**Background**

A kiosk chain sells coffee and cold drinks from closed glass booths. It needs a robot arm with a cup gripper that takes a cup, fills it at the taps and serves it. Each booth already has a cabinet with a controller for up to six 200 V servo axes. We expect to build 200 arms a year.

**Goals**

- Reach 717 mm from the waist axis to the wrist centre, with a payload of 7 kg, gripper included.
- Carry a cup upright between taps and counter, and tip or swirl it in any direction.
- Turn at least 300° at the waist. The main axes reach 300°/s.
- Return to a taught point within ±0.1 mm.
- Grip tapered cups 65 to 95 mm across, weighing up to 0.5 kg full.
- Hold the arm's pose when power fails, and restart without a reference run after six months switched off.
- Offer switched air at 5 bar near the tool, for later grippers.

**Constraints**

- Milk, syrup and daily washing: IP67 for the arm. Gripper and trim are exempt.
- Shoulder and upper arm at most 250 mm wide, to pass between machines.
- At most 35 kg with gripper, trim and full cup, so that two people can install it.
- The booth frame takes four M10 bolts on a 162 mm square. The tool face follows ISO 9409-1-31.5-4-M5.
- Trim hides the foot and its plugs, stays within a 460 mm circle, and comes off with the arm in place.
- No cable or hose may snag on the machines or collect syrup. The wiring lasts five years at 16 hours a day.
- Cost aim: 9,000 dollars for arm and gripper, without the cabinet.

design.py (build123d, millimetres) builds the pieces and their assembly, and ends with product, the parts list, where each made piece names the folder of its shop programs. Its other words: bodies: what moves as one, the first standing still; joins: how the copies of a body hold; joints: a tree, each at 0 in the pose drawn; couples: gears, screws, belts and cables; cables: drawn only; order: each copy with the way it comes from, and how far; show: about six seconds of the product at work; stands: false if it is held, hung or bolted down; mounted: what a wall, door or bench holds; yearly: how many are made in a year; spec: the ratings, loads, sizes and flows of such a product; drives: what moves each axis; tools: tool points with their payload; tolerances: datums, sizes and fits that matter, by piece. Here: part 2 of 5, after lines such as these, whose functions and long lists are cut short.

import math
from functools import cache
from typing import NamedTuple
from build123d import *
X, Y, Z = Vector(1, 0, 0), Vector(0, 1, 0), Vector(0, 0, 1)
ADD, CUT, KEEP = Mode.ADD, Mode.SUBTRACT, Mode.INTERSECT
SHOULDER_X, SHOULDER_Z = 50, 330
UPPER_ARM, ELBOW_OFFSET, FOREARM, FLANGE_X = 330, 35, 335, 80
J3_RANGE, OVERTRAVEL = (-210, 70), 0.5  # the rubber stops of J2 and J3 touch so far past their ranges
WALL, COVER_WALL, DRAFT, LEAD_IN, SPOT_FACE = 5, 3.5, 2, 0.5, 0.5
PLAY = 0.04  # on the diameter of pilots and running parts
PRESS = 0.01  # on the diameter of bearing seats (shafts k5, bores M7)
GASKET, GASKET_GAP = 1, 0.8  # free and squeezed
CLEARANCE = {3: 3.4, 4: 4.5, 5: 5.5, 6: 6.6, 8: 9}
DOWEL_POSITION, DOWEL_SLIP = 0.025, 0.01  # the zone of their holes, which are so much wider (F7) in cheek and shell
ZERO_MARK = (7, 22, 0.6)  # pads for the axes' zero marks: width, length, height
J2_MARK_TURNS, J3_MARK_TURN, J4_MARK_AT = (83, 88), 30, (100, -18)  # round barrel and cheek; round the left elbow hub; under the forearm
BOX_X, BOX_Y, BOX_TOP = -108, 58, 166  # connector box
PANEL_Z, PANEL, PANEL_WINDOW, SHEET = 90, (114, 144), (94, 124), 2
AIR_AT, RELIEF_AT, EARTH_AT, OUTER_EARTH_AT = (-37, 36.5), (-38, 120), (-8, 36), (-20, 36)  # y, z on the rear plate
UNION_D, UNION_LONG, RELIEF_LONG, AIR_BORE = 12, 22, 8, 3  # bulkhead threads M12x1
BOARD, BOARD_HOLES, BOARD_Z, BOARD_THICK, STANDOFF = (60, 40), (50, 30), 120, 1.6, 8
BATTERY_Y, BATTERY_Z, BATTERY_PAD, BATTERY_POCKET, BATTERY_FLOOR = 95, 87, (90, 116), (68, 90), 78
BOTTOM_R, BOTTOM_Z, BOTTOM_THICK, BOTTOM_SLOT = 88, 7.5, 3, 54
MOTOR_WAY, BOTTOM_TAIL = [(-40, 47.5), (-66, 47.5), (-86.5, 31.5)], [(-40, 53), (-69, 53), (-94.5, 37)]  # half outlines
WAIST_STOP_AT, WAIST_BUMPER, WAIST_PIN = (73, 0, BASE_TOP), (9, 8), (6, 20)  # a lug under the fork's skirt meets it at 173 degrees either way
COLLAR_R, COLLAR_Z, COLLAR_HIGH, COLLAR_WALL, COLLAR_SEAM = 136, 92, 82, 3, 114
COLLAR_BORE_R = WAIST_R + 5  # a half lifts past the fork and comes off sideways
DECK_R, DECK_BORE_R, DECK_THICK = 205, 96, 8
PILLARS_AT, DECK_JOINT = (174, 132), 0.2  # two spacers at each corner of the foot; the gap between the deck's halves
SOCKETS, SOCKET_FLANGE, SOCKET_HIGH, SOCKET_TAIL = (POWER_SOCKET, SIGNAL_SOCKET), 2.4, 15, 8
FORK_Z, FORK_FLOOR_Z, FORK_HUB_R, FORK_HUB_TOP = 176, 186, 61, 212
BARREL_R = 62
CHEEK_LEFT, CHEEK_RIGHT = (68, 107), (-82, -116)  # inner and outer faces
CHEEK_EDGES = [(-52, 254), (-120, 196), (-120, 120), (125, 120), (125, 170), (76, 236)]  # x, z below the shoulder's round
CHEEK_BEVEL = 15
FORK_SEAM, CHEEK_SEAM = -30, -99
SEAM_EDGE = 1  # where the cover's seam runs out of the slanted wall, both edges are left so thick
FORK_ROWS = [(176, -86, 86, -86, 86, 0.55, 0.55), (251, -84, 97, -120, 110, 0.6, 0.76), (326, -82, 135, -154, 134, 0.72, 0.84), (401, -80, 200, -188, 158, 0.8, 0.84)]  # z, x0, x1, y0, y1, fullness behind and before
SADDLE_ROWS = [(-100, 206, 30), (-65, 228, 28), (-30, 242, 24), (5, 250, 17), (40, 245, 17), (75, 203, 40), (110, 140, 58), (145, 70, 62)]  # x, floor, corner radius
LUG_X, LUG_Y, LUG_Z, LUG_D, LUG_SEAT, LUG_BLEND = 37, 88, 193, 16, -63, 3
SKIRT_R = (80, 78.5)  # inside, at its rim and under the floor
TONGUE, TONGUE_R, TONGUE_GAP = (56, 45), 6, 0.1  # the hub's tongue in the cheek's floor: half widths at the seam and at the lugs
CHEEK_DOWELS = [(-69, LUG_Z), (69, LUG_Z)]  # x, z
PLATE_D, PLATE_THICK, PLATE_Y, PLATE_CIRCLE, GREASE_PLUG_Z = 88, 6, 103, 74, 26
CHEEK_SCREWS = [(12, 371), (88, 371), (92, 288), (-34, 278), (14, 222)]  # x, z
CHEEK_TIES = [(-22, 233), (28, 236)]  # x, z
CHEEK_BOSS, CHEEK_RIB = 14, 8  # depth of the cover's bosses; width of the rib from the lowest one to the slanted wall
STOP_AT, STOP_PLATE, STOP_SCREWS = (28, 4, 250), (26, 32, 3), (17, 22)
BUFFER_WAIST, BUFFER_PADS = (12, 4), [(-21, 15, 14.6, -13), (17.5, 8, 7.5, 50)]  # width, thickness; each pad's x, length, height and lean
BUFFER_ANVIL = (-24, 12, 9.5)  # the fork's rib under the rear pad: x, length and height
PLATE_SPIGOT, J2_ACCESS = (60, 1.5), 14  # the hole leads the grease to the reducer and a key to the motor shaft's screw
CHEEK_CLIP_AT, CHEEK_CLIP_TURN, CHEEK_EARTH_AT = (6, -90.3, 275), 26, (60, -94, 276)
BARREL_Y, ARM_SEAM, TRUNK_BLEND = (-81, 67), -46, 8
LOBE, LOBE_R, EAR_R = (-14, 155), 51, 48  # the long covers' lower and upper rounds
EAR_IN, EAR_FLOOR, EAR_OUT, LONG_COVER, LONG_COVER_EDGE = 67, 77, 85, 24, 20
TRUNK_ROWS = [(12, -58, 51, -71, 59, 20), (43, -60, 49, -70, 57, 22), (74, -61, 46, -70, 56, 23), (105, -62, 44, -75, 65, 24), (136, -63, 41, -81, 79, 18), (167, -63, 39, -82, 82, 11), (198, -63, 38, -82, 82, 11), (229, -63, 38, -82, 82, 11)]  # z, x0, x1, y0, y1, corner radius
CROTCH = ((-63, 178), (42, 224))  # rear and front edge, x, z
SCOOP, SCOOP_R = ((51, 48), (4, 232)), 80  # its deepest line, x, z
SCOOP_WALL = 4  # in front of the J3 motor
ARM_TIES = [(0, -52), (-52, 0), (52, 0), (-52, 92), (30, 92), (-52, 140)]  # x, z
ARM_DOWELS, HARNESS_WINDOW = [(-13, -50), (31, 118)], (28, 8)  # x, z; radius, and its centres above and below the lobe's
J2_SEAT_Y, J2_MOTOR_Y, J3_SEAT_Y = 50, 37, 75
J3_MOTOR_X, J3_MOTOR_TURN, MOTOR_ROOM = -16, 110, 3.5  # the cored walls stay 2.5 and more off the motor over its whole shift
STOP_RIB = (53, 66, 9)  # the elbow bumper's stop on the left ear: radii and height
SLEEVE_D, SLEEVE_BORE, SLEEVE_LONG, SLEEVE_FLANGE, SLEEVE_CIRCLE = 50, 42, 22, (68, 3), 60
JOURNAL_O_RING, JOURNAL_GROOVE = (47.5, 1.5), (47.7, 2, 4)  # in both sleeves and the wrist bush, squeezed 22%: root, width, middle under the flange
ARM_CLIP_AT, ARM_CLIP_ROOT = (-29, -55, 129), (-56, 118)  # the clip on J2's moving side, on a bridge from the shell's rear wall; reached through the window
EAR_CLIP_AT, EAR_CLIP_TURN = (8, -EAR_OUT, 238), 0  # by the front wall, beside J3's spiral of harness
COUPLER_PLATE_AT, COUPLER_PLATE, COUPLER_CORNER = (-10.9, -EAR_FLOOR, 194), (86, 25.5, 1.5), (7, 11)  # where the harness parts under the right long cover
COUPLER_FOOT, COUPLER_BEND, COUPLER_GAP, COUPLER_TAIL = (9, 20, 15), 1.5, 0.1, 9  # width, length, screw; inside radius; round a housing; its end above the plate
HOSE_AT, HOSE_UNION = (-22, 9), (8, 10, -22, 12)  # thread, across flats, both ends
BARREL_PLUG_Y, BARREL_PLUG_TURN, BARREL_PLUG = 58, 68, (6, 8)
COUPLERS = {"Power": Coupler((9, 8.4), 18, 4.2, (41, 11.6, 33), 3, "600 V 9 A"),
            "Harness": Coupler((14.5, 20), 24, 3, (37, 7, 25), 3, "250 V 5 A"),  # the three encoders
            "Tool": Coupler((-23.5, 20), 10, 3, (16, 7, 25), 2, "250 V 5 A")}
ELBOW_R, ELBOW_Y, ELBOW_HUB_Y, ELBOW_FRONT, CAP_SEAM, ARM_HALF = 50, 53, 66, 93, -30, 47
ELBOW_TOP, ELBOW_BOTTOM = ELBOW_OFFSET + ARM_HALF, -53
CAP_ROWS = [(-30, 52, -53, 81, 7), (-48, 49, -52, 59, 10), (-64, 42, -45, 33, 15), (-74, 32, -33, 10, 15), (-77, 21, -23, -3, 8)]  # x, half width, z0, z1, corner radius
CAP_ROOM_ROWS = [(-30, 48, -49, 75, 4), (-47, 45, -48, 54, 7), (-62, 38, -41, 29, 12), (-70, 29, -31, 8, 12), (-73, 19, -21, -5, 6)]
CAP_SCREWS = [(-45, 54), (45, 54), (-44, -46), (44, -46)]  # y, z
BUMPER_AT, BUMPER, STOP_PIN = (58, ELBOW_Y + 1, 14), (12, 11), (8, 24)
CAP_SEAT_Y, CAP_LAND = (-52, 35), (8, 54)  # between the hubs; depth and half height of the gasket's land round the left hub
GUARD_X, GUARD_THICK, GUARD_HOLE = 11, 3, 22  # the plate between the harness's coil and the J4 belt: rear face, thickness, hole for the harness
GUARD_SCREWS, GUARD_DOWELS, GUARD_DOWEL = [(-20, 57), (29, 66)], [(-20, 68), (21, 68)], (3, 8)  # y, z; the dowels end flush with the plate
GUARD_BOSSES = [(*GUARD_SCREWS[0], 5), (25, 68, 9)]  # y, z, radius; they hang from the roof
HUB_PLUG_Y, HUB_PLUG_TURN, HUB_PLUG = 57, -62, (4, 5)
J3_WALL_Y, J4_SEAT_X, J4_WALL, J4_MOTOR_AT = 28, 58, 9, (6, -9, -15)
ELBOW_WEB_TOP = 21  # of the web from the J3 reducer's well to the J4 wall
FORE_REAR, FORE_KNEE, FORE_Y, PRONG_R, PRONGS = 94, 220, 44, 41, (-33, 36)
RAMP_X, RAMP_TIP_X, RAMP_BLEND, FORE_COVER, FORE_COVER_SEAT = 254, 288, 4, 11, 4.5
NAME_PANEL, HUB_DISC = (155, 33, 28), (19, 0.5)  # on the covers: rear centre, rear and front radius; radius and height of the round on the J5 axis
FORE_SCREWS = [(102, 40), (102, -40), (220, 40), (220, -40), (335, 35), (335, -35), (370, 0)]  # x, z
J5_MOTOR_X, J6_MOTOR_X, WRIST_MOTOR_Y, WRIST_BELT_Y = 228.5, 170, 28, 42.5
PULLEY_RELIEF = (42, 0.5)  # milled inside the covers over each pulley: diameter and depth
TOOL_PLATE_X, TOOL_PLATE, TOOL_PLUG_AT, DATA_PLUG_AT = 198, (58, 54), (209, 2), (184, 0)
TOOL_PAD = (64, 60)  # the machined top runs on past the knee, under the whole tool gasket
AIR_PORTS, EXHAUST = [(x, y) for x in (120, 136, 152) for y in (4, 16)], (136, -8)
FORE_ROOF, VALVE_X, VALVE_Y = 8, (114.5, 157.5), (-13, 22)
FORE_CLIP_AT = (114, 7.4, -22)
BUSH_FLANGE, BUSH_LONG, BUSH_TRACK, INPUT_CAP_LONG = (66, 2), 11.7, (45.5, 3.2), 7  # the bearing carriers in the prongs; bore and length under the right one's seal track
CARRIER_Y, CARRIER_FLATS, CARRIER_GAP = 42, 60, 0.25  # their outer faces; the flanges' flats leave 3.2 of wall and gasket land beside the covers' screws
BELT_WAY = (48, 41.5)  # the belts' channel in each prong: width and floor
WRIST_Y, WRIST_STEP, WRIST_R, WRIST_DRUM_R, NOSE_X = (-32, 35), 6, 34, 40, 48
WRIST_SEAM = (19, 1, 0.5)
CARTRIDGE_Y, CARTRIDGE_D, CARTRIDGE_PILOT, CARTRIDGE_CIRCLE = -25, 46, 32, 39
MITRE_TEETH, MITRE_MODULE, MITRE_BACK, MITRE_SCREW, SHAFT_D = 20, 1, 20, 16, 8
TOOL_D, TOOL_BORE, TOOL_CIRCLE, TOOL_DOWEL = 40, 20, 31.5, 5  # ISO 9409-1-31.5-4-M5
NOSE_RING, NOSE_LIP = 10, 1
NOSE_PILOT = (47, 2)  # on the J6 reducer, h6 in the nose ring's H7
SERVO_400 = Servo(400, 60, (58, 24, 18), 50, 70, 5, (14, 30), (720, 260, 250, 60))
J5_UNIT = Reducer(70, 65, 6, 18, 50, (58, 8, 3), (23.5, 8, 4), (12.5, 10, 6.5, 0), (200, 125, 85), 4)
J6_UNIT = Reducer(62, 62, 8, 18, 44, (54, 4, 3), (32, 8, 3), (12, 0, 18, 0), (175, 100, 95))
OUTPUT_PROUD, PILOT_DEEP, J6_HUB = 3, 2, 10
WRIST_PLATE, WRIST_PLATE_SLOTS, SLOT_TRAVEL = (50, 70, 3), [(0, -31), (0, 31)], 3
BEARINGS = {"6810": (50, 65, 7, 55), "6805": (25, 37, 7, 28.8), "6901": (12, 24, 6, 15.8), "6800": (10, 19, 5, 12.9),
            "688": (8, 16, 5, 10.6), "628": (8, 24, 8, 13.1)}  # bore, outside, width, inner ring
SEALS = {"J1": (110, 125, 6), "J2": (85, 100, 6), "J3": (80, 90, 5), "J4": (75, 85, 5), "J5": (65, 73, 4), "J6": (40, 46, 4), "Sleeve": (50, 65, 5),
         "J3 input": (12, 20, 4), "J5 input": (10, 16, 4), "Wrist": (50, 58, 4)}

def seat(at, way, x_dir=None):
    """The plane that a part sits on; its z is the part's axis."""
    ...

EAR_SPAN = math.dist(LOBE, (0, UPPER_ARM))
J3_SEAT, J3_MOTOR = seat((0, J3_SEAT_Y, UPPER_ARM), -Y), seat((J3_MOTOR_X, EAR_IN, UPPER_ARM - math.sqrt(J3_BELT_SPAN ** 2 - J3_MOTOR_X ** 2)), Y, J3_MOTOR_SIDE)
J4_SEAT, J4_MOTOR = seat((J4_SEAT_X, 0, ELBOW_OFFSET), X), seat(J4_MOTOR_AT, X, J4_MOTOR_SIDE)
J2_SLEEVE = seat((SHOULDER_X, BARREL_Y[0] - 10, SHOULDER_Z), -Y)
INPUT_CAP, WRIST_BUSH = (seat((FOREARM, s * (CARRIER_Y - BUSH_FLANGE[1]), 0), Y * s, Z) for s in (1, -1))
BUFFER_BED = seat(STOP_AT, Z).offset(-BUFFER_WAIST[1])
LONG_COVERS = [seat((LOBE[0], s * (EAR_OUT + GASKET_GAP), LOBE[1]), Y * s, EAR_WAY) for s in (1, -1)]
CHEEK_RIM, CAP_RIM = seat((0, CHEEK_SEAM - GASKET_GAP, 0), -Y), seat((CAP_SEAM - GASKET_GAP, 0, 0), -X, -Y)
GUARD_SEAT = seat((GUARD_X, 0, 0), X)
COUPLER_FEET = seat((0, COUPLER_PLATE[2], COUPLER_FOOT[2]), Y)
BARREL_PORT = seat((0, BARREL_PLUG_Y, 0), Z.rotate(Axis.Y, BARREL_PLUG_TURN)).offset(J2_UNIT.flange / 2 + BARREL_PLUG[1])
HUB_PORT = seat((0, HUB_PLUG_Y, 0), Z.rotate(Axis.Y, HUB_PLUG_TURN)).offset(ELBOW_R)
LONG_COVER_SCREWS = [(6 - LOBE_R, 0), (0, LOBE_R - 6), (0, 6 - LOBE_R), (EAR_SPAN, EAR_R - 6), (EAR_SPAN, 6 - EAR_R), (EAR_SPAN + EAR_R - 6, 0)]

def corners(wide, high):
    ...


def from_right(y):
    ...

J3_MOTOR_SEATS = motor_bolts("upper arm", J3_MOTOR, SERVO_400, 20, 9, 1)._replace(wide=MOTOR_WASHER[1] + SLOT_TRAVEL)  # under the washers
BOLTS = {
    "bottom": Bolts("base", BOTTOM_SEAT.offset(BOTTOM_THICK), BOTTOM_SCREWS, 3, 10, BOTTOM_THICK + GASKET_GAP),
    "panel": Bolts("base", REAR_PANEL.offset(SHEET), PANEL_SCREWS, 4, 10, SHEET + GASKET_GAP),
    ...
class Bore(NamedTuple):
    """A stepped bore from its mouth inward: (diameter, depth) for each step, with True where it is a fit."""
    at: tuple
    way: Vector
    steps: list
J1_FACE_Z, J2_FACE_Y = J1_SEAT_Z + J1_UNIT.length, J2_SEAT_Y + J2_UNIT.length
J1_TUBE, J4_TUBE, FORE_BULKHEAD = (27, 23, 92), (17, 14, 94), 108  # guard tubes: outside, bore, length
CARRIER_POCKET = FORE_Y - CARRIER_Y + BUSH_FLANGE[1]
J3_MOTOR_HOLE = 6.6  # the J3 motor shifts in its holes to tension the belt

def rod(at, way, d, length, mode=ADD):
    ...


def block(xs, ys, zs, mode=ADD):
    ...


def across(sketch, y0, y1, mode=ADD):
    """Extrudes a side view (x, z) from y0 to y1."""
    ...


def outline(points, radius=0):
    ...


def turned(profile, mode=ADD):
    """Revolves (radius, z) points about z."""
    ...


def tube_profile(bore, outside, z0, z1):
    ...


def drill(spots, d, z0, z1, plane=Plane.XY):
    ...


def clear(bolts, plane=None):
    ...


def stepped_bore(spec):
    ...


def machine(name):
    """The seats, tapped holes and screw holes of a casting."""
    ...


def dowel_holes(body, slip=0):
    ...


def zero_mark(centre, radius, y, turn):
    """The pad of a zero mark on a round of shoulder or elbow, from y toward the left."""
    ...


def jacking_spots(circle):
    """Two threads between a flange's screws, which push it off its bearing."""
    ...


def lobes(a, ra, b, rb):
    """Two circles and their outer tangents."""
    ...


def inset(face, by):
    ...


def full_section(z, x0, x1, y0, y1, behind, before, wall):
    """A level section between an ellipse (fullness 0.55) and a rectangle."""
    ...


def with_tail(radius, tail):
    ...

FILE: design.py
def make_bottom_plate():
    with BuildPart() as plate:
        extrude(with_tail(BOTTOM_R, BOTTOM_TAIL), BOTTOM_THICK)
        clear(BOLTS["bottom"], Plane.XY.offset(BOTTOM_THICK))
    return plate.part


def on_panel(y, z):
    return -y, z - PANEL_Z


STANDOFF_SPOTS = [on_panel(y, BOARD_Z + z) for y, z in corners(*BOARD_HOLES)]
SOCKET_SPOTS = [on_panel(socket.at[0] + y, socket.at[1] + z) for socket in SOCKETS for y, z in corners(socket.holes, socket.holes)]
STANDOFF_D, AIR_THREAD = 4.2, 5
CLINCHED = [*((spot, STANDOFF_D) for spot in STANDOFF_SPOTS), *((spot, 3) for spot in SOCKET_SPOTS), (on_panel(*EARTH_AT), 4), (on_panel(*OUTER_EARTH_AT), 4)]


def make_connector_plate():
    """Studs and blind standoffs are clinched in, so that no open thread passes the gasket by."""
    with BuildPart() as plate:
        with BuildSketch():
            RectangleRounded(*PANEL, 5)
        extrude(amount=SHEET)
        clear(BOLTS["panel"], Plane.XY.offset(SHEET))
        for socket in SOCKETS:
            drill([on_panel(*socket.at)], socket.tail + 0.6, 0, SHEET)
        drill([on_panel(*AIR_AT), on_panel(*RELIEF_AT)], UNION_D + 0.5, 0, SHEET)
        for spot, d in CLINCHED:
            drill([spot], d, 0, SHEET)
    return plate.part


def flat_gasket(outer, inner, bolts, pad=0):
    """A gasket between two outlines, widened round each screw."""
    with BuildPart() as gasket:
        with BuildSketch():
            add(outer)
            add(inner, mode=CUT)
            with Locations(*bolts.spots):
                if pad:
                    Circle(pad)
                Circle(CLEARANCE[bolts.d] / 2, mode=CUT)
        extrude(amount=GASKET)
    return gasket.part


def rim_gasket(cover, rim, bolts):
    """A gasket in the shape of a cover's rim."""
    with BuildPart() as gasket:
        extrude(rim.to_local_coords(cover.faces().filter_by(rim).sort_by(Axis(rim.origin, rim.z_dir))[0]), GASKET, dir=Z)
        drill(bolts.spots, CLEARANCE[bolts.d], 0, GASKET)
    return gasket.part


def make_bottom_gasket():
    return flat_gasket(with_tail(BOTTOM_R, BOTTOM_TAIL), with_tail(BOTTOM_R - 10, MOTOR_WAY), BOLTS["bottom"])


def make_connector_gasket():
    return flat_gasket(outline(corners(*PANEL), 5), outline(corners(*PANEL_WINDOW), 6), BOLTS["panel"])


def make_battery_gasket():
    return flat_gasket(outline(corners(*BATTERY_PAD), 6), outline(corners(*BATTERY_POCKET), 4), BOLTS["battery"])


@cache
def cast_battery_cover():
    with BuildPart() as cover:
        extrude(outline(corners(*BATTERY_PAD), 6), 4, taper=DRAFT)
        extrude(Plane.XY.offset(4) * outline(corners(BATTERY_POCKET[0] + 4, BATTERY_POCKET[1] + 2), 9), 8, taper=15)
        fillet(cover.edges().group_by(Axis.Z)[-1], 4)
        extrude(outline(corners(BATTERY_POCKET[0] - 3, BATTERY_POCKET[1] - 5), 7), 8, taper=15, mode=CUT)
        fillet(cover.edges().filter_by(Plane.XY).filter_by_position(Axis.Z, 7.9, 8.1), 2.5)
    return cover.part


def make_battery_cover():
    with BuildPart() as cover:
        add(cast_battery_cover())
        clear(BOLTS["battery"], Plane.XY.offset(3))
    return cover.part


CATCHES, CATCH, BARB = (8, 66, 172), (12, 1.5), 0.7  # three snap catches a half: angles; width, thickness
BARB_Z, CATCH_TIP = -DECK_THICK - 0.4, -DECK_THICK - 2.6
COLLAR_LEAN = 1.5  # the draft over its height
COLLAR_INSIDE = [(COLLAR_R - COLLAR_WALL, 0), (COLLAR_R - COLLAR_WALL - COLLAR_LEAN, COLLAR_HIGH - COLLAR_WALL)]


def make_collar_half():
    with BuildPart() as catch:
        turned([(COLLAR_R, 0), (COLLAR_R, BARB_Z), (COLLAR_R + BARB, BARB_Z), (COLLAR_R - 0.2, CATCH_TIP), (COLLAR_R - CATCH[1] + 0.2, CATCH_TIP), (COLLAR_R - CATCH[1], 0)])
        with BuildSketch(Pos(COLLAR_R, 0)):
            Rectangle(10, CATCH[0])
        extrude(amount=CATCH_TIP, taper=3, mode=KEEP)
    with BuildPart() as half:
        with BuildSketch(Plane.XZ) as section:
            add(outline([*COLLAR_INSIDE, (COLLAR_BORE_R, COLLAR_HIGH - COLLAR_WALL), (COLLAR_BORE_R, COLLAR_HIGH), (COLLAR_R - COLLAR_LEAN, COLLAR_HIGH), (COLLAR_R, 0)]))
            fillet(section.vertices().group_by(Axis.Y)[-1].sort_by(Axis.X)[-1], 3)
        revolve(axis=Axis.Z, revolution_arc=180)
        for turn in CATCHES:
            add(catch.part.rotate(Axis.Z, turn))
    return half.part


DECK_SIDE = Y.rotate(Axis.Z, COLLAR_SEAM)


def make_deck_ring():
    """One of two like halves, parted under the collar's seam. They slide in from front and rear once the foot is bolted down"""
    with BuildPart() as deck:
        with BuildSketch():
            Circle(DECK_R)
            Circle(DECK_BORE_R, mode=CUT)
            RectangleRounded(2 * (8 - BOX_X), 2 * (BOX_Y + 1), 4, mode=CUT)  # round the base's two boxes
            RectangleRounded(BATTERY_PAD[0] + 12, 2 * (BATTERY_Y + 15), 4, mode=CUT)
            with Locations(*(Rot(0, 0, COLLAR_SEAM + half + turn) * Pos(COLLAR_R + 0.05, 0) for half in (0, 180) for turn in CATCHES)):
                Rectangle(7.5, CATCH[0] + 0.8, align=(Align.MAX, Align.CENTER), mode=CUT)
            split(bisect_by=Plane(DECK_SIDE * DECK_JOINT / 2, z_dir=DECK_SIDE))
        extrude(amount=DECK_THICK)
        clear(BOLTS["deck"], Plane.XY.offset(DECK_THICK))
    return deck.part


def make_backup_board():
    with BuildPart() as board:
        with BuildSketch():
            Rectangle(*BOARD)
        extrude(amount=BOARD_THICK)
        drill(corners(*BOARD_HOLES), 3.2, 0, BOARD_THICK)
    return board.part


# ================================================================ shoulder fork
def cheek_side_view():
    def tangent(point, side):
        dx, dz = point[0] - SHOULDER_X, point[1] - SHOULDER_Z
        angle = math.atan2(dz, dx) + side * math.acos(BARREL_R / math.hypot(dx, dz))
        return SHOULDER_X + BARREL_R * math.cos(angle), SHOULDER_Z + BARREL_R * math.sin(angle)

    rear, front = tangent(CHEEK_EDGES[0], -1), tangent(CHEEK_EDGES[-1], 1)
    with BuildSketch() as sketch:
        with BuildLine():
            ThreePointArc(front, (SHOULDER_X, SHOULDER_Z + BARREL_R), rear)
            FilletPolyline(rear, *CHEEK_EDGES, front, radius=32)
        make_face()
    return sketch.face()


@cache
def fork_body(wall=0):
    """The fork's skin, or with a wall the room inside it."""
    with BuildPart() as body:
        left, right, bevel = CHEEK_LEFT[1] - wall, CHEEK_RIGHT[1] + wall, CHEEK_BEVEL - 0.6 * wall
        across(inset(cheek_side_view(), wall), right, left)
        chamfer(body.edges().filter_by(Plane.XZ), bevel)
        rims = body.edges().filter_by(Plane.XZ).group_by(Axis.Y)
        fillet(rims[1] + rims[2], 20 - wall)
        rims = body.edges().filter_by(Plane.XZ).group_by(Axis.Y)
        fillet(rims[0] + rims[-1], 5)
        loft([full_section(*row, wall) for row in FORK_ROWS], mode=KEEP)
        y0, y1 = CHEEK_RIGHT[0] - wall, CHEEK_LEFT[0] + wall
        saddle = [Plane.YZ.offset(x) * outline([(y0, z - drop), (y1, z - drop), (y1, 500), (y0, 500)], r + wall)
                  for x, z, r in SADDLE_ROWS for drop in [wall * (2 if x > SHOULDER_X else 1.2)]]
        loft(saddle, mode=CUT)
    return body.part


def buffer_anvil():
    x, long, high = BUFFER_ANVIL
    with BuildPart() as anvil:
        extrude(Pos(x, 0) * outline(corners(long, STOP_PLATE[1] + 4)), high, taper=DRAFT)
    return anvil.part

@cache
def fork_whole():
    """Fork, cheek and cheek cover before they are parted."""
    with BuildPart() as bosses:
        block((-150, 150), (-150, 150), (FORK_Z - 1, FORK_FLOOR_Z + WALL))
        block((FORK_HUB_R + WALL, 150), (-150, 150), (FORK_FLOOR_Z, FORK_HUB_TOP + 10))
        rod((0, 0, FORK_FLOOR_Z), Z, 2 * FORK_HUB_R, FORK_HUB_TOP - FORK_FLOOR_Z)
        rod((SHOULDER_X, CHEEK_LEFT[0], SHOULDER_Z + 8), Y, 2 * BARREL_R + 2, 45)
        rod(J2_SLEEVE.offset(1).origin, Y, SLEEVE_FLANGE[0] + 8, 10)
        for x, z in CHEEK_SCREWS:
            rod((x, CHEEK_SEAM + CHEEK_BOSS, z), -Y, 15, 35)
        x, z = CHEEK_SCREWS[-1]
        block((x - CHEEK_RIB / 2, x + CHEEK_RIB / 2), (CHEEK_SEAM, CHEEK_SEAM + CHEEK_BOSS), (FORK_FLOOR_Z, z))
        for at in (CHEEK_CLIP_AT, CHEEK_EARTH_AT):
            rod(at, Y, 11, 10)
        for x, z in CHEEK_TIES:
            across(lobes((x, z), 6, (x, z + 12), 8), FORK_SEAM - 13, FORK_SEAM + 14)
        for x in (LUG_X, -LUG_X):
            rod((x, -LUG_Y, LUG_Z), Y, LUG_D - 1, 2 * LUG_Y)
        for x, z in CHEEK_DOWELS:
            across(lobes((x, z), 7, (1.2 * x, z), 8), FORK_SEAM - 14, FORK_SEAM + 14)
        for behind, deep in ((34, 8.5), (14, 14)):  # under the buffer and under its screws
            block((STOP_AT[0] - behind, STOP_AT[0] + 28), (STOP_AT[1] - 21, STOP_AT[1] + 21), (STOP_AT[2] - deep, STOP_AT[2]))
    with BuildPart() as room:
        add(fork_body(WALL))
        add(bosses.part, mode=CUT)
    with BuildPart() as fork:
        add(fork_body())
        for x in (LUG_X, -LUG_X):
            rod((x, -LUG_Y, LUG_Z), Y, LUG_D, 2 * LUG_Y)
        roots = fork.edges().filter_by(GeomType.BSPLINE).filter_by(lambda edge: math.isclose(math.hypot(abs((edge @ 0.5).X) - LUG_X, (edge @ 0.5).Z - LUG_Z), LUG_D / 2, abs_tol=0.01))
        fillet(roots.filter_by_position(Axis.Y, 0, LUG_Y), LUG_BLEND)
        zero_mark((SHOULDER_X, 0, SHOULDER_Z), BARREL_R, CHEEK_LEFT[0] + 1, J2_MARK_TURNS[1])
        with BuildSketch(seat(STOP_AT, -Z)):
            RectangleRounded(STOP_PLATE[0] + 14, STOP_PLATE[1] + 2, 3)
        extrude(amount=12)
        add(room.part, mode=CUT)
        extrude(seat(STOP_AT, Z) * outline(corners(STOP_PLATE[0] + 2, STOP_PLATE[1] + 3)), 5, mode=CUT)
        with BuildSketch(BUFFER_BED):
            Rectangle(STOP_PLATE[0] + 2, BUFFER_WAIST[0] + 1)
            for x, long, *_ in BUFFER_PADS:
                with Locations((x, 0)):
                    Rectangle(long + 1, STOP_PLATE[1] + 3)
        extrude(amount=10, mode=CUT)
        add(BUFFER_BED * buffer_anvil())
        turned([(0, FORK_Z), (SKIRT_R[0], FORK_Z), (SKIRT_R[1], FORK_FLOOR_Z), (0, FORK_FLOOR_Z)], CUT)
        block((-SKIRT_R[0] - 2, 3 - WAIST_STOP_AT[0]), (-WAIST_BUMPER[0] / 2, WAIST_BUMPER[0] / 2), (FORK_Z + 1, FORK_FLOOR_Z + 1))  # the waist's stop lug
    return fork.part


def tongue_edge(gap, reach):
    """The seam in the floor, seen from above, as far as reach either way."""
    half = [(reach, FORK_SEAM), (TONGUE[0] + gap, FORK_SEAM), (TONGUE[1] + gap, LUG_SEAT)]
    with BuildLine() as edge:
        FilletPolyline(*half, *((-x, y) for x, y in reversed(half)), radius=TONGUE_R)
    return edge.wire()


def hub_zone(gap):
    """The fork's side of the seam. The tongue is milled on both castings, and the lug screws wedge it into a film of liquid gasket."""
    with BuildPart() as zone:
        with BuildSketch():
            with BuildLine():
                add(tongue_edge(gap, 200))
                Polyline((-200, FORK_SEAM), (-200, 200), (200, 200), (200, FORK_SEAM))
            make_face()
        extrude(amount=FORK_HUB_TOP + 1, dir=Z)
        block((-200, 200), (FORK_SEAM, 200), (0, 500))
    return zone.part


@cache
def cast_fork():
    with BuildPart() as fork:
        add(fork_whole())
        add(hub_zone(0), mode=KEEP)
    return fork.part


def make_fork():
    with BuildPart() as fork:
        add(cast_fork())
        machine("fork")
        dowel_holes("fork")
        rod((SHOULDER_X, J2_FACE_Y, SHOULDER_Z), Y, J2_ACCESS, BOLTS["J2 output"].grip, CUT)
    return fork.part


@cache
def cast_cable_cheek():
    with BuildPart() as cheek:
        add(fork_whole())
        add(hub_zone(TONGUE_GAP), mode=CUT)
        split(bisect_by=from_right(CHEEK_SEAM + SEAM_EDGE), keep=Keep.BOTTOM)
        extrude(cheek.faces().filter_by(Plane.XZ).sort_by(Axis.Y)[0], SEAM_EDGE)
    return cheek.part


def make_cable_cheek():
    with BuildPart() as cheek:
        add(cast_cable_cheek())
        machine("cheek")
        dowel_holes("fork", DOWEL_SLIP)
    return cheek.part


@cache
def cast_cheek_cover():
    with BuildPart() as cover:
        add(fork_whole())
        split(bisect_by=CHEEK_RIM.offset(SEAM_EDGE), keep=Keep.TOP)
        extrude(cover.faces().filter_by(Plane.XZ).sort_by(Axis.Y)[-1], SEAM_EDGE)
    return cover.part


def make_cheek_cover():
    with BuildPart() as cover:
        add(cast_cheek_cover())
        clear(BOLTS["cheek cover"])
    return cover.part


def make_cheek_gasket():
    return rim_gasket(cast_cheek_cover(), CHEEK_RIM, BOLTS["cheek cover"])


ROUND_PLATE_PROFILE = [(0, -PLATE_SPIGOT[1]), (PLATE_SPIGOT[0] / 2 - 0.4, -PLATE_SPIGOT[1]), (PLATE_SPIGOT[0] / 2 - 0.1, 0.3 - PLATE_SPIGOT[1]), (PLATE_SPIGOT[0] / 2 - 0.1, 0),
                       (PLATE_D / 2, 0), (PLATE_D / 2, PLATE_THICK - 1), (PLATE_D / 2 - 1, PLATE_THICK), (0, PLATE_THICK)]


def make_shoulder_plate():
    with BuildPart() as plate:
        turned(ROUND_PLATE_PROFILE)
        clear(BOLTS["round plate"], Plane.XY.offset(2))
        plug = BOLTS["grease plug"]
        drill(plug.spots, plug.d, -PLATE_SPIGOT[1], PLATE_THICK)
        drill(plug.spots, plug.wide, PLATE_THICK - plug.sunk, PLATE_THICK)
    return plate.part


def make_stop_plate():
    with BuildPart() as plate:
        with BuildSketch():
            RectangleRounded(*STOP_PLATE[:2], 3)
        extrude(amount=STOP_PLATE[2])
        clear(BOLTS["stop"], Plane.XY.offset(STOP_PLATE[2]))
    return plate.part


def make_shoulder_buffer():
    """90 Shore A. The stop plate holds its waist down; the upper arm lands on one pad at each end of its swing."""
    with BuildPart() as buffer:
        extrude(outline(corners(STOP_PLATE[0] + 6, BUFFER_WAIST[0])), BUFFER_WAIST[1] + 0.4, taper=DRAFT)
        for x, long, high, lean in BUFFER_PADS:
            with BuildPart():
                extrude(Pos(x, 0) * outline(corners(long, STOP_PLATE[1]), 2), high + 2.5, taper=DRAFT)
                split(bisect_by=Plane((x, 0, high), z_dir=Z.rotate(Axis.Y, lean)), keep=Keep.BOTTOM)
        add(buffer_anvil(), mode=CUT)
    return buffer.part


JOURNAL_GROOVE_PROFILE = tube_profile(JOURNAL_GROOVE[0], SLEEVE_D + 1, -JOURNAL_GROOVE[2] - JOURNAL_GROOVE[1] / 2, JOURNAL_GROOVE[1] / 2 - JOURNAL_GROOVE[2])


def sleeve_profile(stock=0):
    """With stock on the journal, as it is turned before hardening and grinding."""
    journal = (SLEEVE_D + PRESS) / 2 + stock
    return [(SLEEVE_BORE / 2 + 1, -SLEEVE_LONG), (SLEEVE_D / 2 - LEAD_IN, -SLEEVE_LONG), (journal, 1 + 2 * stock - SLEEVE_LONG), (journal, 0),
            (SLEEVE_FLANGE[0] / 2, 0), (SLEEVE_FLANGE[0] / 2, SLEEVE_FLANGE[1]), (SLEEVE_BORE / 2 + 1, SLEEVE_FLANGE[1]),
            (SLEEVE_BORE / 2, SLEEVE_FLANGE[1] - 1), (SLEEVE_BORE / 2, 1 - SLEEVE_LONG)]


def make_cable_sleeve():
    """The hollow journal on the right of shoulder and elbow, hardened and ground for its lip seal; an O-ring seals it in its own casting."""
    with BuildPart() as sleeve:
        turned(sleeve_profile())
        turned(JOURNAL_GROOVE_PROFILE, CUT)
        clear(BOLTS["J2 sleeve"], Plane.XY.offset(SLEEVE_FLANGE[1]))
        drill(jacking_spots(SLEEVE_CIRCLE), BOLTS["J2 sleeve"].d, 0, SLEEVE_FLANGE[1])
    return sleeve.part


# ================================================================ upper arm
def ear_side_view(wall=0):
    return lobes(LOBE, LOBE_R - wall, (0, UPPER_ARM), EAR_R - wall)


@cache
def trunk_body(wall=0):
    """The waisted trunk between barrel and ears, or with a wall the room inside it."""
    rear, front = (Vector(x, 0, z) for x, z in CROTCH)
    low, high = (Vector(x, 0, z) for x, z in SCOOP)
    along = (high - low).normalized()
    with BuildPart() as body:
        loft([Plane.XY.offset(z) * outline([(x0 + wall, y0 + wall), (x1 - wall, y0 + wall), (x1 - wall, y1 - wall), (x0 + wall, y1 - wall)], r - wall)
              for z, x0, x1, y0, y1, r in TRUNK_ROWS])
        split(bisect_by=Plane(rear, z_dir=(front - rear).cross(Y)).offset(-wall), keep=Keep.BOTTOM)
        add(Solid.make_cylinder(SCOOP_R + min(wall, SCOOP_WALL), UPPER_ARM, Plane(low - along * 40 + Y.cross(along) * SCOOP_R, Y.cross(along), along)), mode=CUT)
    return body.part


def stop_rib():
    """An arc on the left ear, whose ends the elbow's bumper meets just past J3's range."""
    (inner, outer, high), (x, _, z) = STOP_RIB, BUMPER_AT
    clear_by, lead = OVERTRAVEL + math.degrees(math.asin(BUMPER[0] / 2 / math.hypot(x, z))), math.degrees(math.atan2(z, x))
    with BuildPart() as rib:
        section = outline([(inner, EAR_IN - high), (outer, EAR_IN - high), (outer, EAR_IN), (inner, EAR_IN)])
        revolve(Pos(0, 0, UPPER_ARM) * Rot(0, J3_RANGE[1] + clear_by - lead, 0) * section, Axis((0, 0, UPPER_ARM), Y), 360 + J3_RANGE[0] - J3_RANGE[1] - 2 * clear_by)
    return rib.part


@cache
def upper_arm_whole():
    """Upper arm and arm shell before they are parted."""
    with BuildPart() as room:
        add(trunk_body(WALL))
        block((-100, 100), (-EAR_IN - 1, EAR_IN), (0, UPPER_ARM), KEEP)
        with BuildSketch(J3_MOTOR):
            RectangleRounded(SERVO_400.side + 2 * MOTOR_ROOM, SERVO_400.side + 2 * MOTOR_ROOM, 10)
        extrude(amount=-8)
        rod((0, J2_MOTOR_Y, 0), Y, 2 * BARREL_R - 2, 40, CUT)
        rod((0, BARREL_Y[0] + 15, 0), Y, 2 * (BARREL_R - WALL), J2_MOTOR_Y - BARREL_Y[0] - 15)
        for x, z in [*ARM_TIES, *ARM_DOWELS]:
            toward = (x * 1.2, z * 1.2) if z <= 0 else (x + math.copysign(12, x), z)
            across(lobes((x, z), 7, toward, 9), -EAR_OUT, ARM_SEAM + 15, CUT)
    with BuildPart() as arm:
        add(trunk_body())
        rod((0, BARREL_Y[0], 0), Y, 2 * BARREL_R, BARREL_Y[1] - BARREL_Y[0])
        on_barrel = arm.edges().filter_by(lambda edge: math.isclose(math.hypot((edge @ 0.5).X, (edge @ 0.5).Z), BARREL_R, abs_tol=0.01))
        fillet(on_barrel.filter_by(lambda edge: BARREL_Y[0] + 1 < (edge @ 0.5).Y < BARREL_Y[1] - 1 and (edge @ 0.5).Z > 5), TRUNK_BLEND)
        for side in (1, -1):
            across(ear_side_view(), side * EAR_IN, side * EAR_OUT)
        add(stop_rib())
        zero_mark((0, 0, 0), BARREL_R, BARREL_Y[1] - 1 - ZERO_MARK[0], J2_MARK_TURNS[0])
        add(room.part, mode=CUT)
        for plane in LONG_COVERS:
            extrude(plane * long_cover_room(WALL), -(EAR_OUT + GASKET_GAP - EAR_FLOOR), mode=CUT)
        rod((0, EAR_FLOOR, UPPER_ARM), Y, 2 * (EAR_R - 4), EAR_OUT - EAR_FLOOR)  # carries the J3 reducer and its input bearing
        radius, half = HARNESS_WINDOW
        across(lobes((LOBE[0], LOBE[1] - half), radius, (LOBE[0], LOBE[1] + half), radius), -EAR_FLOOR - 1, -EAR_IN + 8, CUT)
    return arm.part


@cache
def cast_upper_arm():
    with BuildPart() as arm:
        add(upper_arm_whole())
        split(bisect_by=from_right(ARM_SEAM), keep=Keep.BOTTOM)
    return arm.part


def make_upper_arm():
    with BuildPart() as arm:
        add(cast_upper_arm())
        machine("upper arm")
        dowel_holes("upper arm")
        drill(J3_MOTOR_SEATS.spots, J3_MOTOR_HOLE, 0, J3_MOTOR_SEATS.grip, J3_MOTOR)
        clear(J3_MOTOR_SEATS)
        drill([(0, 0)], BARREL_PLUG[0], -BARREL_PLUG[1] - 1, 1, BARREL_PORT)
    return arm.part


@cache
def cast_arm_shell():
    with BuildPart() as shell:
        add(upper_arm_whole())
        split(bisect_by=from_right(ARM_SEAM), keep=Keep.TOP)
        rod(EAR_CLIP_AT, Y, 11, 10)
        across(lobes(ARM_CLIP_AT[::2], 4, ARM_CLIP_ROOT, 5.5), ARM_CLIP_AT[1], ARM_SEAM)
    return shell.part


def make_arm_shell():
    with BuildPart() as shell:
        add(cast_arm_shell())
        machine("arm shell")
        dowel_holes("upper arm", DOWEL_SLIP)
    return shell.part


def coupler_web():
    """The coupler plate's upright face, down to where its two feet begin to bend."""
    (wide, high, thick), (run, rise) = COUPLER_PLATE, COUPLER_CORNER
    root, bend = wide / 2 - COUPLER_FOOT[0], COUPLER_BEND + thick
    half = [(root - thick, 0.5), (root - thick, bend + 0.5), (root, bend + 0.5), (root, bend), (wide / 2, bend), (wide / 2, high - rise), (wide / 2 - run, high)]
    with BuildSketch() as sketch:
        add(outline([*half, *((-x, y) for x, y in reversed(half))]))
        for spec in COUPLERS.values():
            with Locations(spec.at):
                Rectangle(spec.size[0] + 2 * COUPLER_GAP, spec.size[1] + 2 * COUPLER_GAP, mode=CUT)
        with Locations(HOSE_AT):
            Circle(HOSE_UNION[0] / 2 + 0.2, mode=CUT)
    return sketch.face()


def make_coupler_plate():
    """Stands on two bent feet on the right ear's floor"""
    (wide, _, thick), (foot, long, _) = COUPLER_PLATE, COUPLER_FOOT
    bend = COUPLER_BEND + thick
    with BuildPart() as plate:
        extrude(coupler_web(), thick)
        with BuildSketch(Plane.YZ.offset(-wide / 2), Plane.YZ.offset(wide / 2 - foot)):
            with BuildLine():
                RadiusArc((bend, 0), (0, bend), bend)
                Polyline((0, bend), (0, long), (thick, long), (thick, bend))
                RadiusArc((thick, bend), (bend, thick), -COUPLER_BEND)
                Line((bend, thick), (bend, 0))
            make_face()
        extrude(amount=foot, dir=X)
        clear(BOLTS["couplers"], COUPLER_FEET)
    return plate.part


def long_cover_outline(wall=0):
    return lobes((0, 0), LOBE_R - wall, (EAR_SPAN, 0), EAR_R - wall)


def with_bosses(room, spots, radius):
    """A room's outline less a blended boss at each screw."""
    with BuildSketch() as sketch:
        add(room)
        with Locations(*spots):
            Circle(radius, mode=CUT)
        fillet([v for v in sketch.vertices() if any(abs(math.dist((v.X, v.Y), s) - radius) < 0.01 for s in spots) and room.outer_wire().distance_to(v) < 0.01], 3)
    return sketch.face()


def scallops(bolts, rim):
    """A cast pocket for each of a cover's screws, open toward the nearest edge."""
    with BuildSketch(Plane.XY.offset(bolts.grip - GASKET_GAP + SPOT_FACE)) as pockets:
        for spot in map(Vector, bolts.spots):
            outward = (rim.outer_wire().closest_points(spot)[0] - spot).normalized()
            add(lobes(tuple(spot)[:2], bolts.wide / 2 + 0.3, tuple(spot + outward * 12)[:2], bolts.wide / 2 + 2))
    extrude(pockets.sketch, bolts.sunk, taper=-DRAFT, mode=CUT)


def long_cover_room(wall):
    return with_bosses(long_cover_outline(wall), LONG_COVER_SCREWS, 5.5)


@cache
def cast_long_cover():
    with BuildPart() as room:
        extrude(long_cover_outline(COVER_WALL), LONG_COVER - COVER_WALL, taper=DRAFT)
        fillet(room.edges().group_by(Axis.Z)[-1], LONG_COVER_EDGE - COVER_WALL)
        with Locations(*LONG_COVER_SCREWS):
            Cone(8, 9, LONG_COVER, align=(Align.CENTER, Align.CENTER, Align.MIN), mode=CUT)
    with BuildPart() as cover:
        extrude(long_cover_outline(), LONG_COVER, taper=DRAFT)
        fillet(cover.edges().group_by(Axis.Z)[-1], LONG_COVER_EDGE)
        scallops(BOLTS["left long cover"], long_cover_outline())
        add(room.part, mode=CUT)
    return cover.part


def make_long_cover():
    with BuildPart() as cover:
        add(cast_long_cover())
        clear(BOLTS["left long cover"], Plane.XY.offset(BOLTS["left long cover"].grip - GASKET_GAP))
    return cover.part


def make_long_gasket():
    return flat_gasket(long_cover_outline(), long_cover_room(WALL), BOLTS["left long cover"])


# ================================================================ elbow
ELBOW_EDGE = 7


def elbow_body(wall=0):
    with BuildPart() as body:
        with BuildSketch() as side:
            add(outline([(CAP_SEAM - 20, ELBOW_TOP), (CAP_SEAM - 20, ELBOW_BOTTOM - 2), (0, 1 - ELBOW_R), (20, ELBOW_OFFSET - ARM_HALF), (ELBOW_FRONT + 20, ELBOW_OFFSET - ARM_HALF), (ELBOW_FRONT + 20, ELBOW_TOP)]))
        across(inset(side.face(), wall), wall - ELBOW_Y, ELBOW_Y - wall)
        fillet(body.edges().filter_by(Plane.XZ), max(ELBOW_EDGE - wall, 3))
        block((CAP_SEAM, ELBOW_FRONT), (-100, 100), (-100, 100), KEEP)
    return body.part


@cache
def cast_elbow_housing():
    with BuildPart() as room:
        add(elbow_body(WALL))
        rod((0, WALL - ELBOW_Y, 0), Y, 2 * (ELBOW_R - WALL), ELBOW_Y - WALL + J3_WALL_Y)
        block((J4_SEAT_X - J4_WALL, 200), (-100, 100), (-100, 100), CUT)
        rod((0, J3_WALL_Y, 0), Y, 2 * ELBOW_R - 3, 40, CUT)
        block((0, J4_SEAT_X), (J3_WALL_Y, ELBOW_Y), (-ELBOW_R, ELBOW_WEB_TOP), CUT)
        block((CAP_SEAM - 1, CAP_SEAM + CAP_LAND[0]), (J3_WALL_Y, ELBOW_Y), (-CAP_LAND[1], CAP_LAND[1]), CUT)
        for y, z, r in GUARD_BOSSES:
            extrude(GUARD_SEAT.offset(GUARD_THICK) * lobes((y, z), r, (y, ELBOW_TOP), r + 1), 9, mode=CUT)
        for y, z in CAP_SCREWS:
            extrude(Plane.YZ.offset(CAP_SEAM) * lobes((y, z), 5, (y * 1.2, z * 1.2), 9), 13, mode=CUT)
        for x, y, z in (place.position for place in BOLTS["J4 plate"].places()):  # ledges for the motor plate
            extrude(Plane.YZ.offset(x + WRIST_PLATE[2]) * lobes((y, z), 5.5, (math.copysign(ELBOW_Y, y), z), 5.5), 40, mode=CUT)
    with BuildPart() as housing:
        rod((0, -ELBOW_HUB_Y, 0), Y, 2 * ELBOW_R, 2 * ELBOW_HUB_Y)
        chamfer(housing.edges().filter_by(GeomType.CIRCLE), 2)
        block((-100, CAP_SEAM), CAP_SEAT_Y, (-100, 100), CUT)
        add(elbow_body())
        rod(BUMPER_AT, -Y, BUMPER[0] + 3, 4)
        zero_mark((0, 0, 0), ELBOW_R, ELBOW_Y + 3, J3_MARK_TURN)
        add(room.part, mode=CUT)
        with BuildSketch(J4_SEAT.offset(9)):  # the reducer's grease room
            RectangleRounded(2 * (ELBOW_Y - WALL), 2 * (ARM_HALF - WALL), 24)
        extrude(amount=ELBOW_FRONT - J4_SEAT_X - 16, mode=CUT)
    return housing.part


def make_elbow_housing():
    with BuildPart() as housing:
        add(cast_elbow_housing())
        machine("elbow")
        rod(BUMPER_AT, -Y, STOP_PIN[0], STOP_PIN[1] - BUMPER[1] + 1, CUT)
        drill([(0, 0)], HUB_PLUG[0], -HUB_PLUG[1] - 2, 1, HUB_PORT)
        drill(GUARD_DOWELS, GUARD_DOWEL[0], 0, GUARD_DOWEL[1] + 1, GUARD_SEAT)
    return housing.part


def cap_sections(rows):
    return [Plane.YZ.offset(x) * outline([(-half, z0), (half, z0), (half, z1), (-half, z1)], r) for x, half, z0, z1, r in rows]


@cache
def cast_elbow_cap():
    with BuildPart() as room:
        loft(cap_sections(CAP_ROOM_ROWS))
        for y, z in CAP_SCREWS:
            extrude(Plane.YZ.offset(CAP_SEAM) * lobes((y, z), 7.2, (y * 1.3, z * 1.25), 18.6), -60, mode=CUT)
        rod((0, CAP_SEAT_Y[1] - 6, 0), Y, 2 * ELBOW_R + 11, 40, CUT)
    with BuildPart() as cap:
        loft(cap_sections(CAP_ROWS))
        for y, z in CAP_SCREWS:  # pockets for the screw heads
            extrude(Plane.YZ.offset(CAP_SEAM - BOLTS["cap"].grip - SPOT_FACE) * lobes((y, z), 3.6, (y * 1.3, z * 1.25), 15), -45, mode=CUT)
        add(room.part, mode=CUT)
        rod((0, CAP_SEAT_Y[1] - 2, 0), Y, 2 * ELBOW_R + 3, 40, CUT)  # round the elbow's hubs
        rod((0, CAP_SEAT_Y[0] + 1, 0), -Y, 2 * ELBOW_R + 3, 20, CUT)
        split(bisect_by=CAP_RIM, keep=Keep.TOP)
    return cap.part


def make_elbow_cap():
    with BuildPart() as cap:
        add(cast_elbow_cap())
        clear(BOLTS["cap"])
    return cap.part


def make_cap_gasket():
    return rim_gasket(cast_elbow_cap(), CAP_RIM, BOLTS["cap"])


# ================================================================ forearm
def forearm_side_view(wall=0):
    run = FOREARM - FORE_KNEE
    angle = math.pi - math.atan2(ARM_HALF, run) - math.acos(PRONG_R / math.hypot(run, ARM_HALF))
    x, z = FOREARM + PRONG_R * math.cos(angle), PRONG_R * math.sin(angle)
    with BuildSketch() as sketch:
        with BuildLine():
            Polyline((x, z), (FORE_KNEE, ARM_HALF), (FORE_REAR, ARM_HALF), (FORE_REAR, -ARM_HALF), (FORE_KNEE, -ARM_HALF), (x, -z))
            ThreePointArc((x, -z), (FOREARM + PRONG_R, 0), (x, z))
        make_face()
    return inset(sketch.face(), wall)


def wrist_notch(wall=0):
    """The room that the wrist swings in, with a ramp above and below."""
    shift = 1.3 * wall
    with BuildSketch() as sketch:
        add(outline([(RAMP_TIP_X - shift, 0), (2 * RAMP_X - RAMP_TIP_X - shift, -2 * ARM_HALF), (400, -2 * ARM_HALF), (400, 2 * ARM_HALF), (2 * RAMP_X - RAMP_TIP_X - shift, 2 * ARM_HALF)]))
        fillet(sketch.vertices().sort_by(Axis.Y)[2], 20 - wall)
    return sketch.face()


@cache
def cast_forearm():
    with BuildPart() as room:
        with BuildSketch() as side:
            add(with_bosses(forearm_side_view(WALL), FORE_SCREWS[2:4], 4.5))
            add(wrist_notch(WALL), mode=CUT)
            add(outline([(0, -60), (FORE_BULKHEAD, -60), (FORE_BULKHEAD, 60), (0, 60)]), mode=CUT)
        across(side.face(), -FORE_Y, FORE_Y)
        block((FORE_BULKHEAD, TOOL_PLATE_X + 32), (-WRIST_MOTOR_Y, WRIST_MOTOR_Y), (ARM_HALF - FORE_ROOF, ARM_HALF), CUT)  # pad for valves and tool plate
        for place in BOLTS["tool plate"].places():  # these bosses keep the threads blind
            rod(place.position, -Z, 9, 13, CUT)
        across(lobes(FORE_CLIP_AT[::2], 5, (FORE_BULKHEAD - 4, FORE_CLIP_AT[2]), 7), FORE_CLIP_AT[1], FORE_CLIP_AT[1] + 9, CUT)
        for x, side in ((J5_MOTOR_X, 1), (J6_MOTOR_X, -1)):  # ledges for the motor plates
            for _, z in WRIST_PLATE_SLOTS:
                across(lobes((x, z), 5, (x, 1.5 * z), 8), side * (WRIST_MOTOR_Y - 13), side * WRIST_MOTOR_Y, CUT)
    with BuildPart() as notch:
        across(wrist_notch(), *PRONGS)
        fillet(notch.edges().filter_by(Plane.XZ).filter_by_position(Axis.X, 0, RAMP_TIP_X), RAMP_BLEND)
    with BuildPart() as arm:
        across(forearm_side_view(), -FORE_Y, FORE_Y)
        extrude(Pos(TOOL_PLATE_X, 0, ARM_HALF) * outline(corners(*TOOL_PAD), 5), -WALL / 2)
        extrude(seat((*J4_MARK_AT, -ARM_HALF), -Z) * outline(corners(*ZERO_MARK[:2]), 1), ZERO_MARK[2])
        add([notch.part, room.part], mode=CUT)
        for side in (1, -1):
            block((RAMP_X, FOREARM - 20), (side * BELT_WAY[1], side * FORE_Y), (-BELT_WAY[0] / 2, BELT_WAY[0] / 2), CUT)
    return arm.part


def carrier_pocket():
    """In each prong, for the flange of the J5 input cap or of the wrist bush."""
    with BuildSketch() as sketch:
        Circle(BUSH_FLANGE[0] / 2 + CARRIER_GAP)
        Rectangle(CARRIER_FLATS + 2 * CARRIER_GAP, CARRIER_FLATS + 2 * CARRIER_GAP, mode=KEEP)
        fillet(sketch.vertices(), 5)
    return sketch.face()

def make_forearm():
    with BuildPart() as arm:
        add(cast_forearm())
        machine("forearm")
        for plane in (INPUT_CAP, WRIST_BUSH):
            extrude(plane * carrier_pocket(), CARRIER_POCKET, mode=CUT)
        drill([*AIR_PORTS, EXHAUST], AIR_THREAD, ARM_HALF - FORE_ROOF, ARM_HALF)
    return arm.part


FORE_COVER_ROWS, FORE_ROOM_ROWS = [(0, 0), (3, 0.3), (7, 2.5), (10, 11)], [(0, 4), (3, 4.5), (6.5, 13)]  # height, inset
PULLEY_RELIEFS = [Bore((x, 0, FORE_COVER - COVER_WALL), -Z, [PULLEY_RELIEF]) for x in (J6_MOTOR_X, J5_MOTOR_X, FOREARM)]


@cache
def cast_forearm_cover():
    with BuildPart() as room:
        loft([Plane.XY.offset(z) * forearm_side_view(by) for z, by in FORE_ROOM_ROWS], ruled=True)
        extrude(Plane.XY.offset(FORE_ROOM_ROWS[-1][0]) * lobes((J6_MOTOR_X, 0), 27, (FOREARM, 0), 24), 1, taper=30)
        with Locations(*FORE_SCREWS):
            Cone(6.5, 7, FORE_COVER, align=(Align.CENTER, Align.CENTER, Align.MIN), mode=CUT)
    with BuildPart() as cover:
        loft([Plane.XY.offset(z) * forearm_side_view(by) for z, by in FORE_COVER_ROWS])
        extrude(Plane.XY.offset(FORE_COVER - 1) * lobes((NAME_PANEL[0], 0), NAME_PANEL[1], (FOREARM, 0), NAME_PANEL[2]), 1, taper=30)
        with BuildSketch(Pos(FOREARM, 0, FORE_COVER)):
            Circle(HUB_DISC[0])
        extrude(amount=HUB_DISC[1], taper=45)
        scallops(BOLTS["left fore cover"], forearm_side_view())
        add(room.part, mode=CUT)
    return cover.part


def make_forearm_cover():
    with BuildPart() as cover:
        add(cast_forearm_cover())
        add([*map(stepped_bore, PULLEY_RELIEFS)], mode=CUT)
        clear(BOLTS["left fore cover"], Plane.XY.offset(FORE_COVER_SEAT))
    return cover.part


def make_forearm_gasket():
    return flat_gasket(forearm_side_view(), forearm_side_view(WALL), BOLTS["left fore cover"], 4.5)


TOOL_PLUG_D, DATA_PLUG_D = 16, 12  # M16 and M12 receptacles
PLUG_PITCH = {TOOL_PLUG_D: 0.75, DATA_PLUG_D: 1}


def make_tool_plate():
    with BuildPart() as plate:
        with BuildSketch():
            RectangleRounded(*TOOL_PLATE, 3)
        extrude(amount=SHEET)
        clear(BOLTS["tool plate"], Plane.XY.offset(SHEET))
        for (x, y), d in ((TOOL_PLUG_AT, TOOL_PLUG_D), (DATA_PLUG_AT, DATA_PLUG_D)):
            drill([(x - TOOL_PLATE_X, y)], d + 0.3, 0, SHEET)
    return plate.part


def make_tool_gasket():
    return flat_gasket(outline(corners(*TOOL_PLATE), 3), outline(corners(TOOL_PLATE[0] - 12, 30), 6), BOLTS["tool plate"])


def make_valve_gasket():
    with BuildPart() as gasket:
        block(VALVE_X, VALVE_Y, (0, GASKET))
        fillet(gasket.edges().filter_by(Axis.Z), 2)
        drill([*AIR_PORTS, EXHAUST, *BOLTS["valves"].spots], CLEARANCE[3], 0, GASKET)
    return gasket.part


# ================================================================ wrist
@cache
def cast_wrist_housing():
    with BuildPart() as housing:
        rod((0, WRIST_STEP, 0), Y, 2 * WRIST_DRUM_R, WRIST_Y[1] - WRIST_STEP)
        fillet(housing.edges().filter_by(GeomType.CIRCLE).sort_by(Axis.Y)[0], 3)
        y, wide, deep = WRIST_SEAM
        revolve(outline([(WRIST_DRUM_R - deep, y), (WRIST_DRUM_R + deep, y - wide), (WRIST_DRUM_R + deep, y + wide)]), Axis.Y, mode=CUT)
        rod((0, WRIST_Y[0], 0), Y, 2 * WRIST_R, WRIST_STEP - WRIST_Y[0])
        add(Solid.make_cylinder(J6_UNIT.body / 2, NOSE_X, seat((0, 0, 0), X, Z)))
    return housing.part


def make_wrist_housing():
    with BuildPart() as housing:
        add(cast_wrist_housing())
        machine("wrist")
    return housing.part


PRONG_PILOT_R = (J5_UNIT.spline + PLAY / 2) / 2


def input_cap_profile():
    (flange, thick), housed, sealed, step = BUSH_FLANGE, (BEARINGS["6800"][1] - PRESS) / 2, SEALS["J5 input"][1] / 2, BEARINGS["6800"][2] - INPUT_CAP_LONG
    return [(housed + 0.3, -INPUT_CAP_LONG), (PRONG_PILOT_R - LEAD_IN, -INPUT_CAP_LONG), (PRONG_PILOT_R, LEAD_IN - INPUT_CAP_LONG), (PRONG_PILOT_R, 0), (flange / 2, 0), (flange / 2, thick),
            (sealed + 0.3, thick), (sealed, thick - 0.3), (sealed, step), (housed, step), (housed, 0.3 - INPUT_CAP_LONG)]


def carrier_flats():
    with BuildSketch() as flats:
        with PolarLocations(CARRIER_FLATS / 2, 4):
            Rectangle(WALL, CARRIER_FLATS / 2, align=(Align.MIN, Align.CENTER))
    extrude(flats.sketch, BUSH_FLANGE[1], mode=CUT)


def make_j5_input_cap():
    """Its pilot centres the J5 reducer in the left prong; it holds the input's bearing 6800 and seal"""
    with BuildPart() as cap:
        turned(input_cap_profile())
        carrier_flats()
        clear(BOLTS["J5 fixed"], Plane.XY.offset(BUSH_FLANGE[1]))
    return cap.part


def bush_profile(stock=0):
    (flange, thick), (bore_d, track), housed, pilot = BUSH_FLANGE, BUSH_TRACK, (BEARINGS["6805"][1] - PRESS) / 2, PRONG_PILOT_R + stock
    step = thick - BEARINGS["6805"][2]
    return [(bore_d / 2, -BUSH_LONG), (PRONG_PILOT_R - LEAD_IN, -BUSH_LONG), (pilot, LEAD_IN + stock - BUSH_LONG), (pilot, 0), (flange / 2, 0), (flange / 2, thick),
            (housed + 0.3, thick), (housed, thick - 0.3), (housed, step), (housed - 1.5, step), (housed - 1.5, track - BUSH_LONG), (bore_d / 2, track - BUSH_LONG)]


def make_wrist_bush():
    """Holds the bearing 6805 in the right prong, and reaches into the wrist with a hardened track for its lip seal"""
    with BuildPart() as bush:
        turned(bush_profile())
        turned(JOURNAL_GROOVE_PROFILE, CUT)
        carrier_flats()
        clear(BOLTS["wrist bush"], Plane.XY.offset(BUSH_FLANGE[1]))
        drill(jacking_spots(J5_UNIT.fixed[0]), BOLTS["wrist bush"].d, 0, BUSH_FLANGE[1])
    return bush.part


CARTRIDGE_LONG = CARRIER_Y + CARTRIDGE_Y
JOURNAL_FROM = CARTRIDGE_LONG - BEARINGS["6805"][2]
JOURNAL_R, HOUSED_R, SHAFT_R = (BEARINGS["6805"][0] + PRESS) / 2, (BEARINGS["688"][1] - PRESS) / 2, (SHAFT_D + PRESS / 2) / 2
CARTRIDGE_PROFILE = [(8.3, -3), (CARTRIDGE_PILOT / 2 - LEAD_IN, -3), ((CARTRIDGE_PILOT - PLAY) / 2, -2.5), ((CARTRIDGE_PILOT - PLAY) / 2, 0), (CARTRIDGE_D / 2, 0), (CARTRIDGE_D / 2, 3),
                     (14, 3), (14, JOURNAL_FROM), (JOURNAL_R, JOURNAL_FROM), (JOURNAL_R, CARTRIDGE_LONG - LEAD_IN), (12, CARTRIDGE_LONG), (8.3, CARTRIDGE_LONG),
                     (HOUSED_R, CARTRIDGE_LONG - 0.3), (HOUSED_R, CARTRIDGE_LONG - 5), (7, CARTRIDGE_LONG - 5), (7, 2), (HOUSED_R, 2), (HOUSED_R, -2.7)]


def make_bevel_cartridge():
    """The wrist's right journal (bearing 6805), with the cross shaft's two 688 bearings inside."""
    with BuildPart() as cartridge:
        turned(CARTRIDGE_PROFILE)
        clear(BOLTS["cartridge"], Plane.XY.offset(3))
    return cartridge.part


SHAFT_ENDS, GEAR_FLAT, FLAT = (8, 51), (8, 19), 0.5
SHAFT_PROFILE = [(0, SHAFT_ENDS[0]), (3.5, SHAFT_ENDS[0]), (SHAFT_R, SHAFT_ENDS[0] + LEAD_IN), (SHAFT_R, MITRE_BACK), (5, MITRE_BACK), (5, MITRE_BACK + 2), (SHAFT_R, MITRE_BACK + 2),
                 (SHAFT_R, SHAFT_ENDS[1] - LEAD_IN), (3.5, SHAFT_ENDS[1]), (0, SHAFT_ENDS[1])]


def make_cross_shaft():
    """Along z from the wrist centre; a flat for the mitre gear, and a keyseat for the pulley."""
    with BuildPart() as shaft:
        turned(SHAFT_PROFILE)
        block((SHAFT_D / 2 - FLAT, SHAFT_D), (-4, 4), GEAR_FLAT, CUT)
        keyseat(SHAFT_D, Plane.XY.offset(SHAFT_ENDS[1]))
    return shaft.part


GEAR_SPACER = (SHAFT_D + 0.05, 12, NOSE_X - J6_UNIT.hub[2] - BEARINGS["628"][2] - MITRE_BACK)  # sets the J6 mitre gear's mounting distance from the nose bearing
SPACER_PLAY = 0.15  # to the reducer's spigot, so that its flange always seats
SPACER_PROFILE = tube_profile(20, BEARINGS["628"][1] - 0.2, 0, J6_UNIT.hub[2] - 3 - SPACER_PLAY)


def make_bearing_spacer():
    """Takes the mitre gears' thrust from the nose bearing to the J6 reducer"""
    with BuildPart() as spacer:
        turned(SPACER_PROFILE)
    return spacer.part


NOSE_RING_PROFILE = [(NOSE_PILOT[0] / 2 + 0.3, 0), (J6_UNIT.body / 2, 0), (J6_UNIT.body / 2, NOSE_RING - 0.3), (J6_UNIT.body / 2 - 0.3, NOSE_RING), (TOOL_D / 2 + 1.5, NOSE_RING),
                     (TOOL_D / 2 + 1.5, NOSE_RING - NOSE_LIP), (SEALS["J6"][1] / 2, NOSE_RING - NOSE_LIP), (SEALS["J6"][1] / 2, OUTPUT_PROUD + 1), (NOSE_PILOT[0] / 2, OUTPUT_PROUD), (NOSE_PILOT[0] / 2, 0.3)]


def make_nose_ring():
    """Centred on the J6 reducer's pilot; its seal is pressed in from behind, against the lip."""
    with BuildPart() as nose_ring:
        turned(NOSE_RING_PROFILE)
        clear(BOLTS["J6 fixed"], Plane.XY.offset(NOSE_RING - BOLTS["J6 fixed"].sunk))
    return nose_ring.part


FLANGE_THICK = FLANGE_X - NOSE_X - J6_UNIT.length
DOWEL_SPOT = (TOOL_CIRCLE / 2, 0)
FLANGE_PROFILE = [(0, -PILOT_DEEP), (5.5, -PILOT_DEEP), (6 - PLAY / 2, LEAD_IN - PILOT_DEEP), (6 - PLAY / 2, 0), (TOOL_D / 2, 0), (TOOL_D / 2, FLANGE_THICK - LEAD_IN), (TOOL_D / 2 - LEAD_IN, FLANGE_THICK),
                  (TOOL_BORE / 2 + 0.3, FLANGE_THICK), (TOOL_BORE / 2, FLANGE_THICK - 0.3), (TOOL_BORE / 2, FLANGE_THICK - 6), (0, FLANGE_THICK - 6)]


def make_tool_flange():
    with BuildPart() as flange:
        turned(FLANGE_PROFILE)
        clear(BOLTS["J6 output"], Plane.XY.offset(BOLTS["J6 output"].grip))
        drill(BOLTS["adapter"].spots, 5, 0, FLANGE_THICK)
        drill([DOWEL_SPOT], TOOL_DOWEL, 0, FLANGE_THICK)
    return flange.part


# ================================================================ belt drives and cable guards
def tip_radius(belt, teeth):
    return round(teeth * belt.pitch / math.tau - belt.cord, 2)
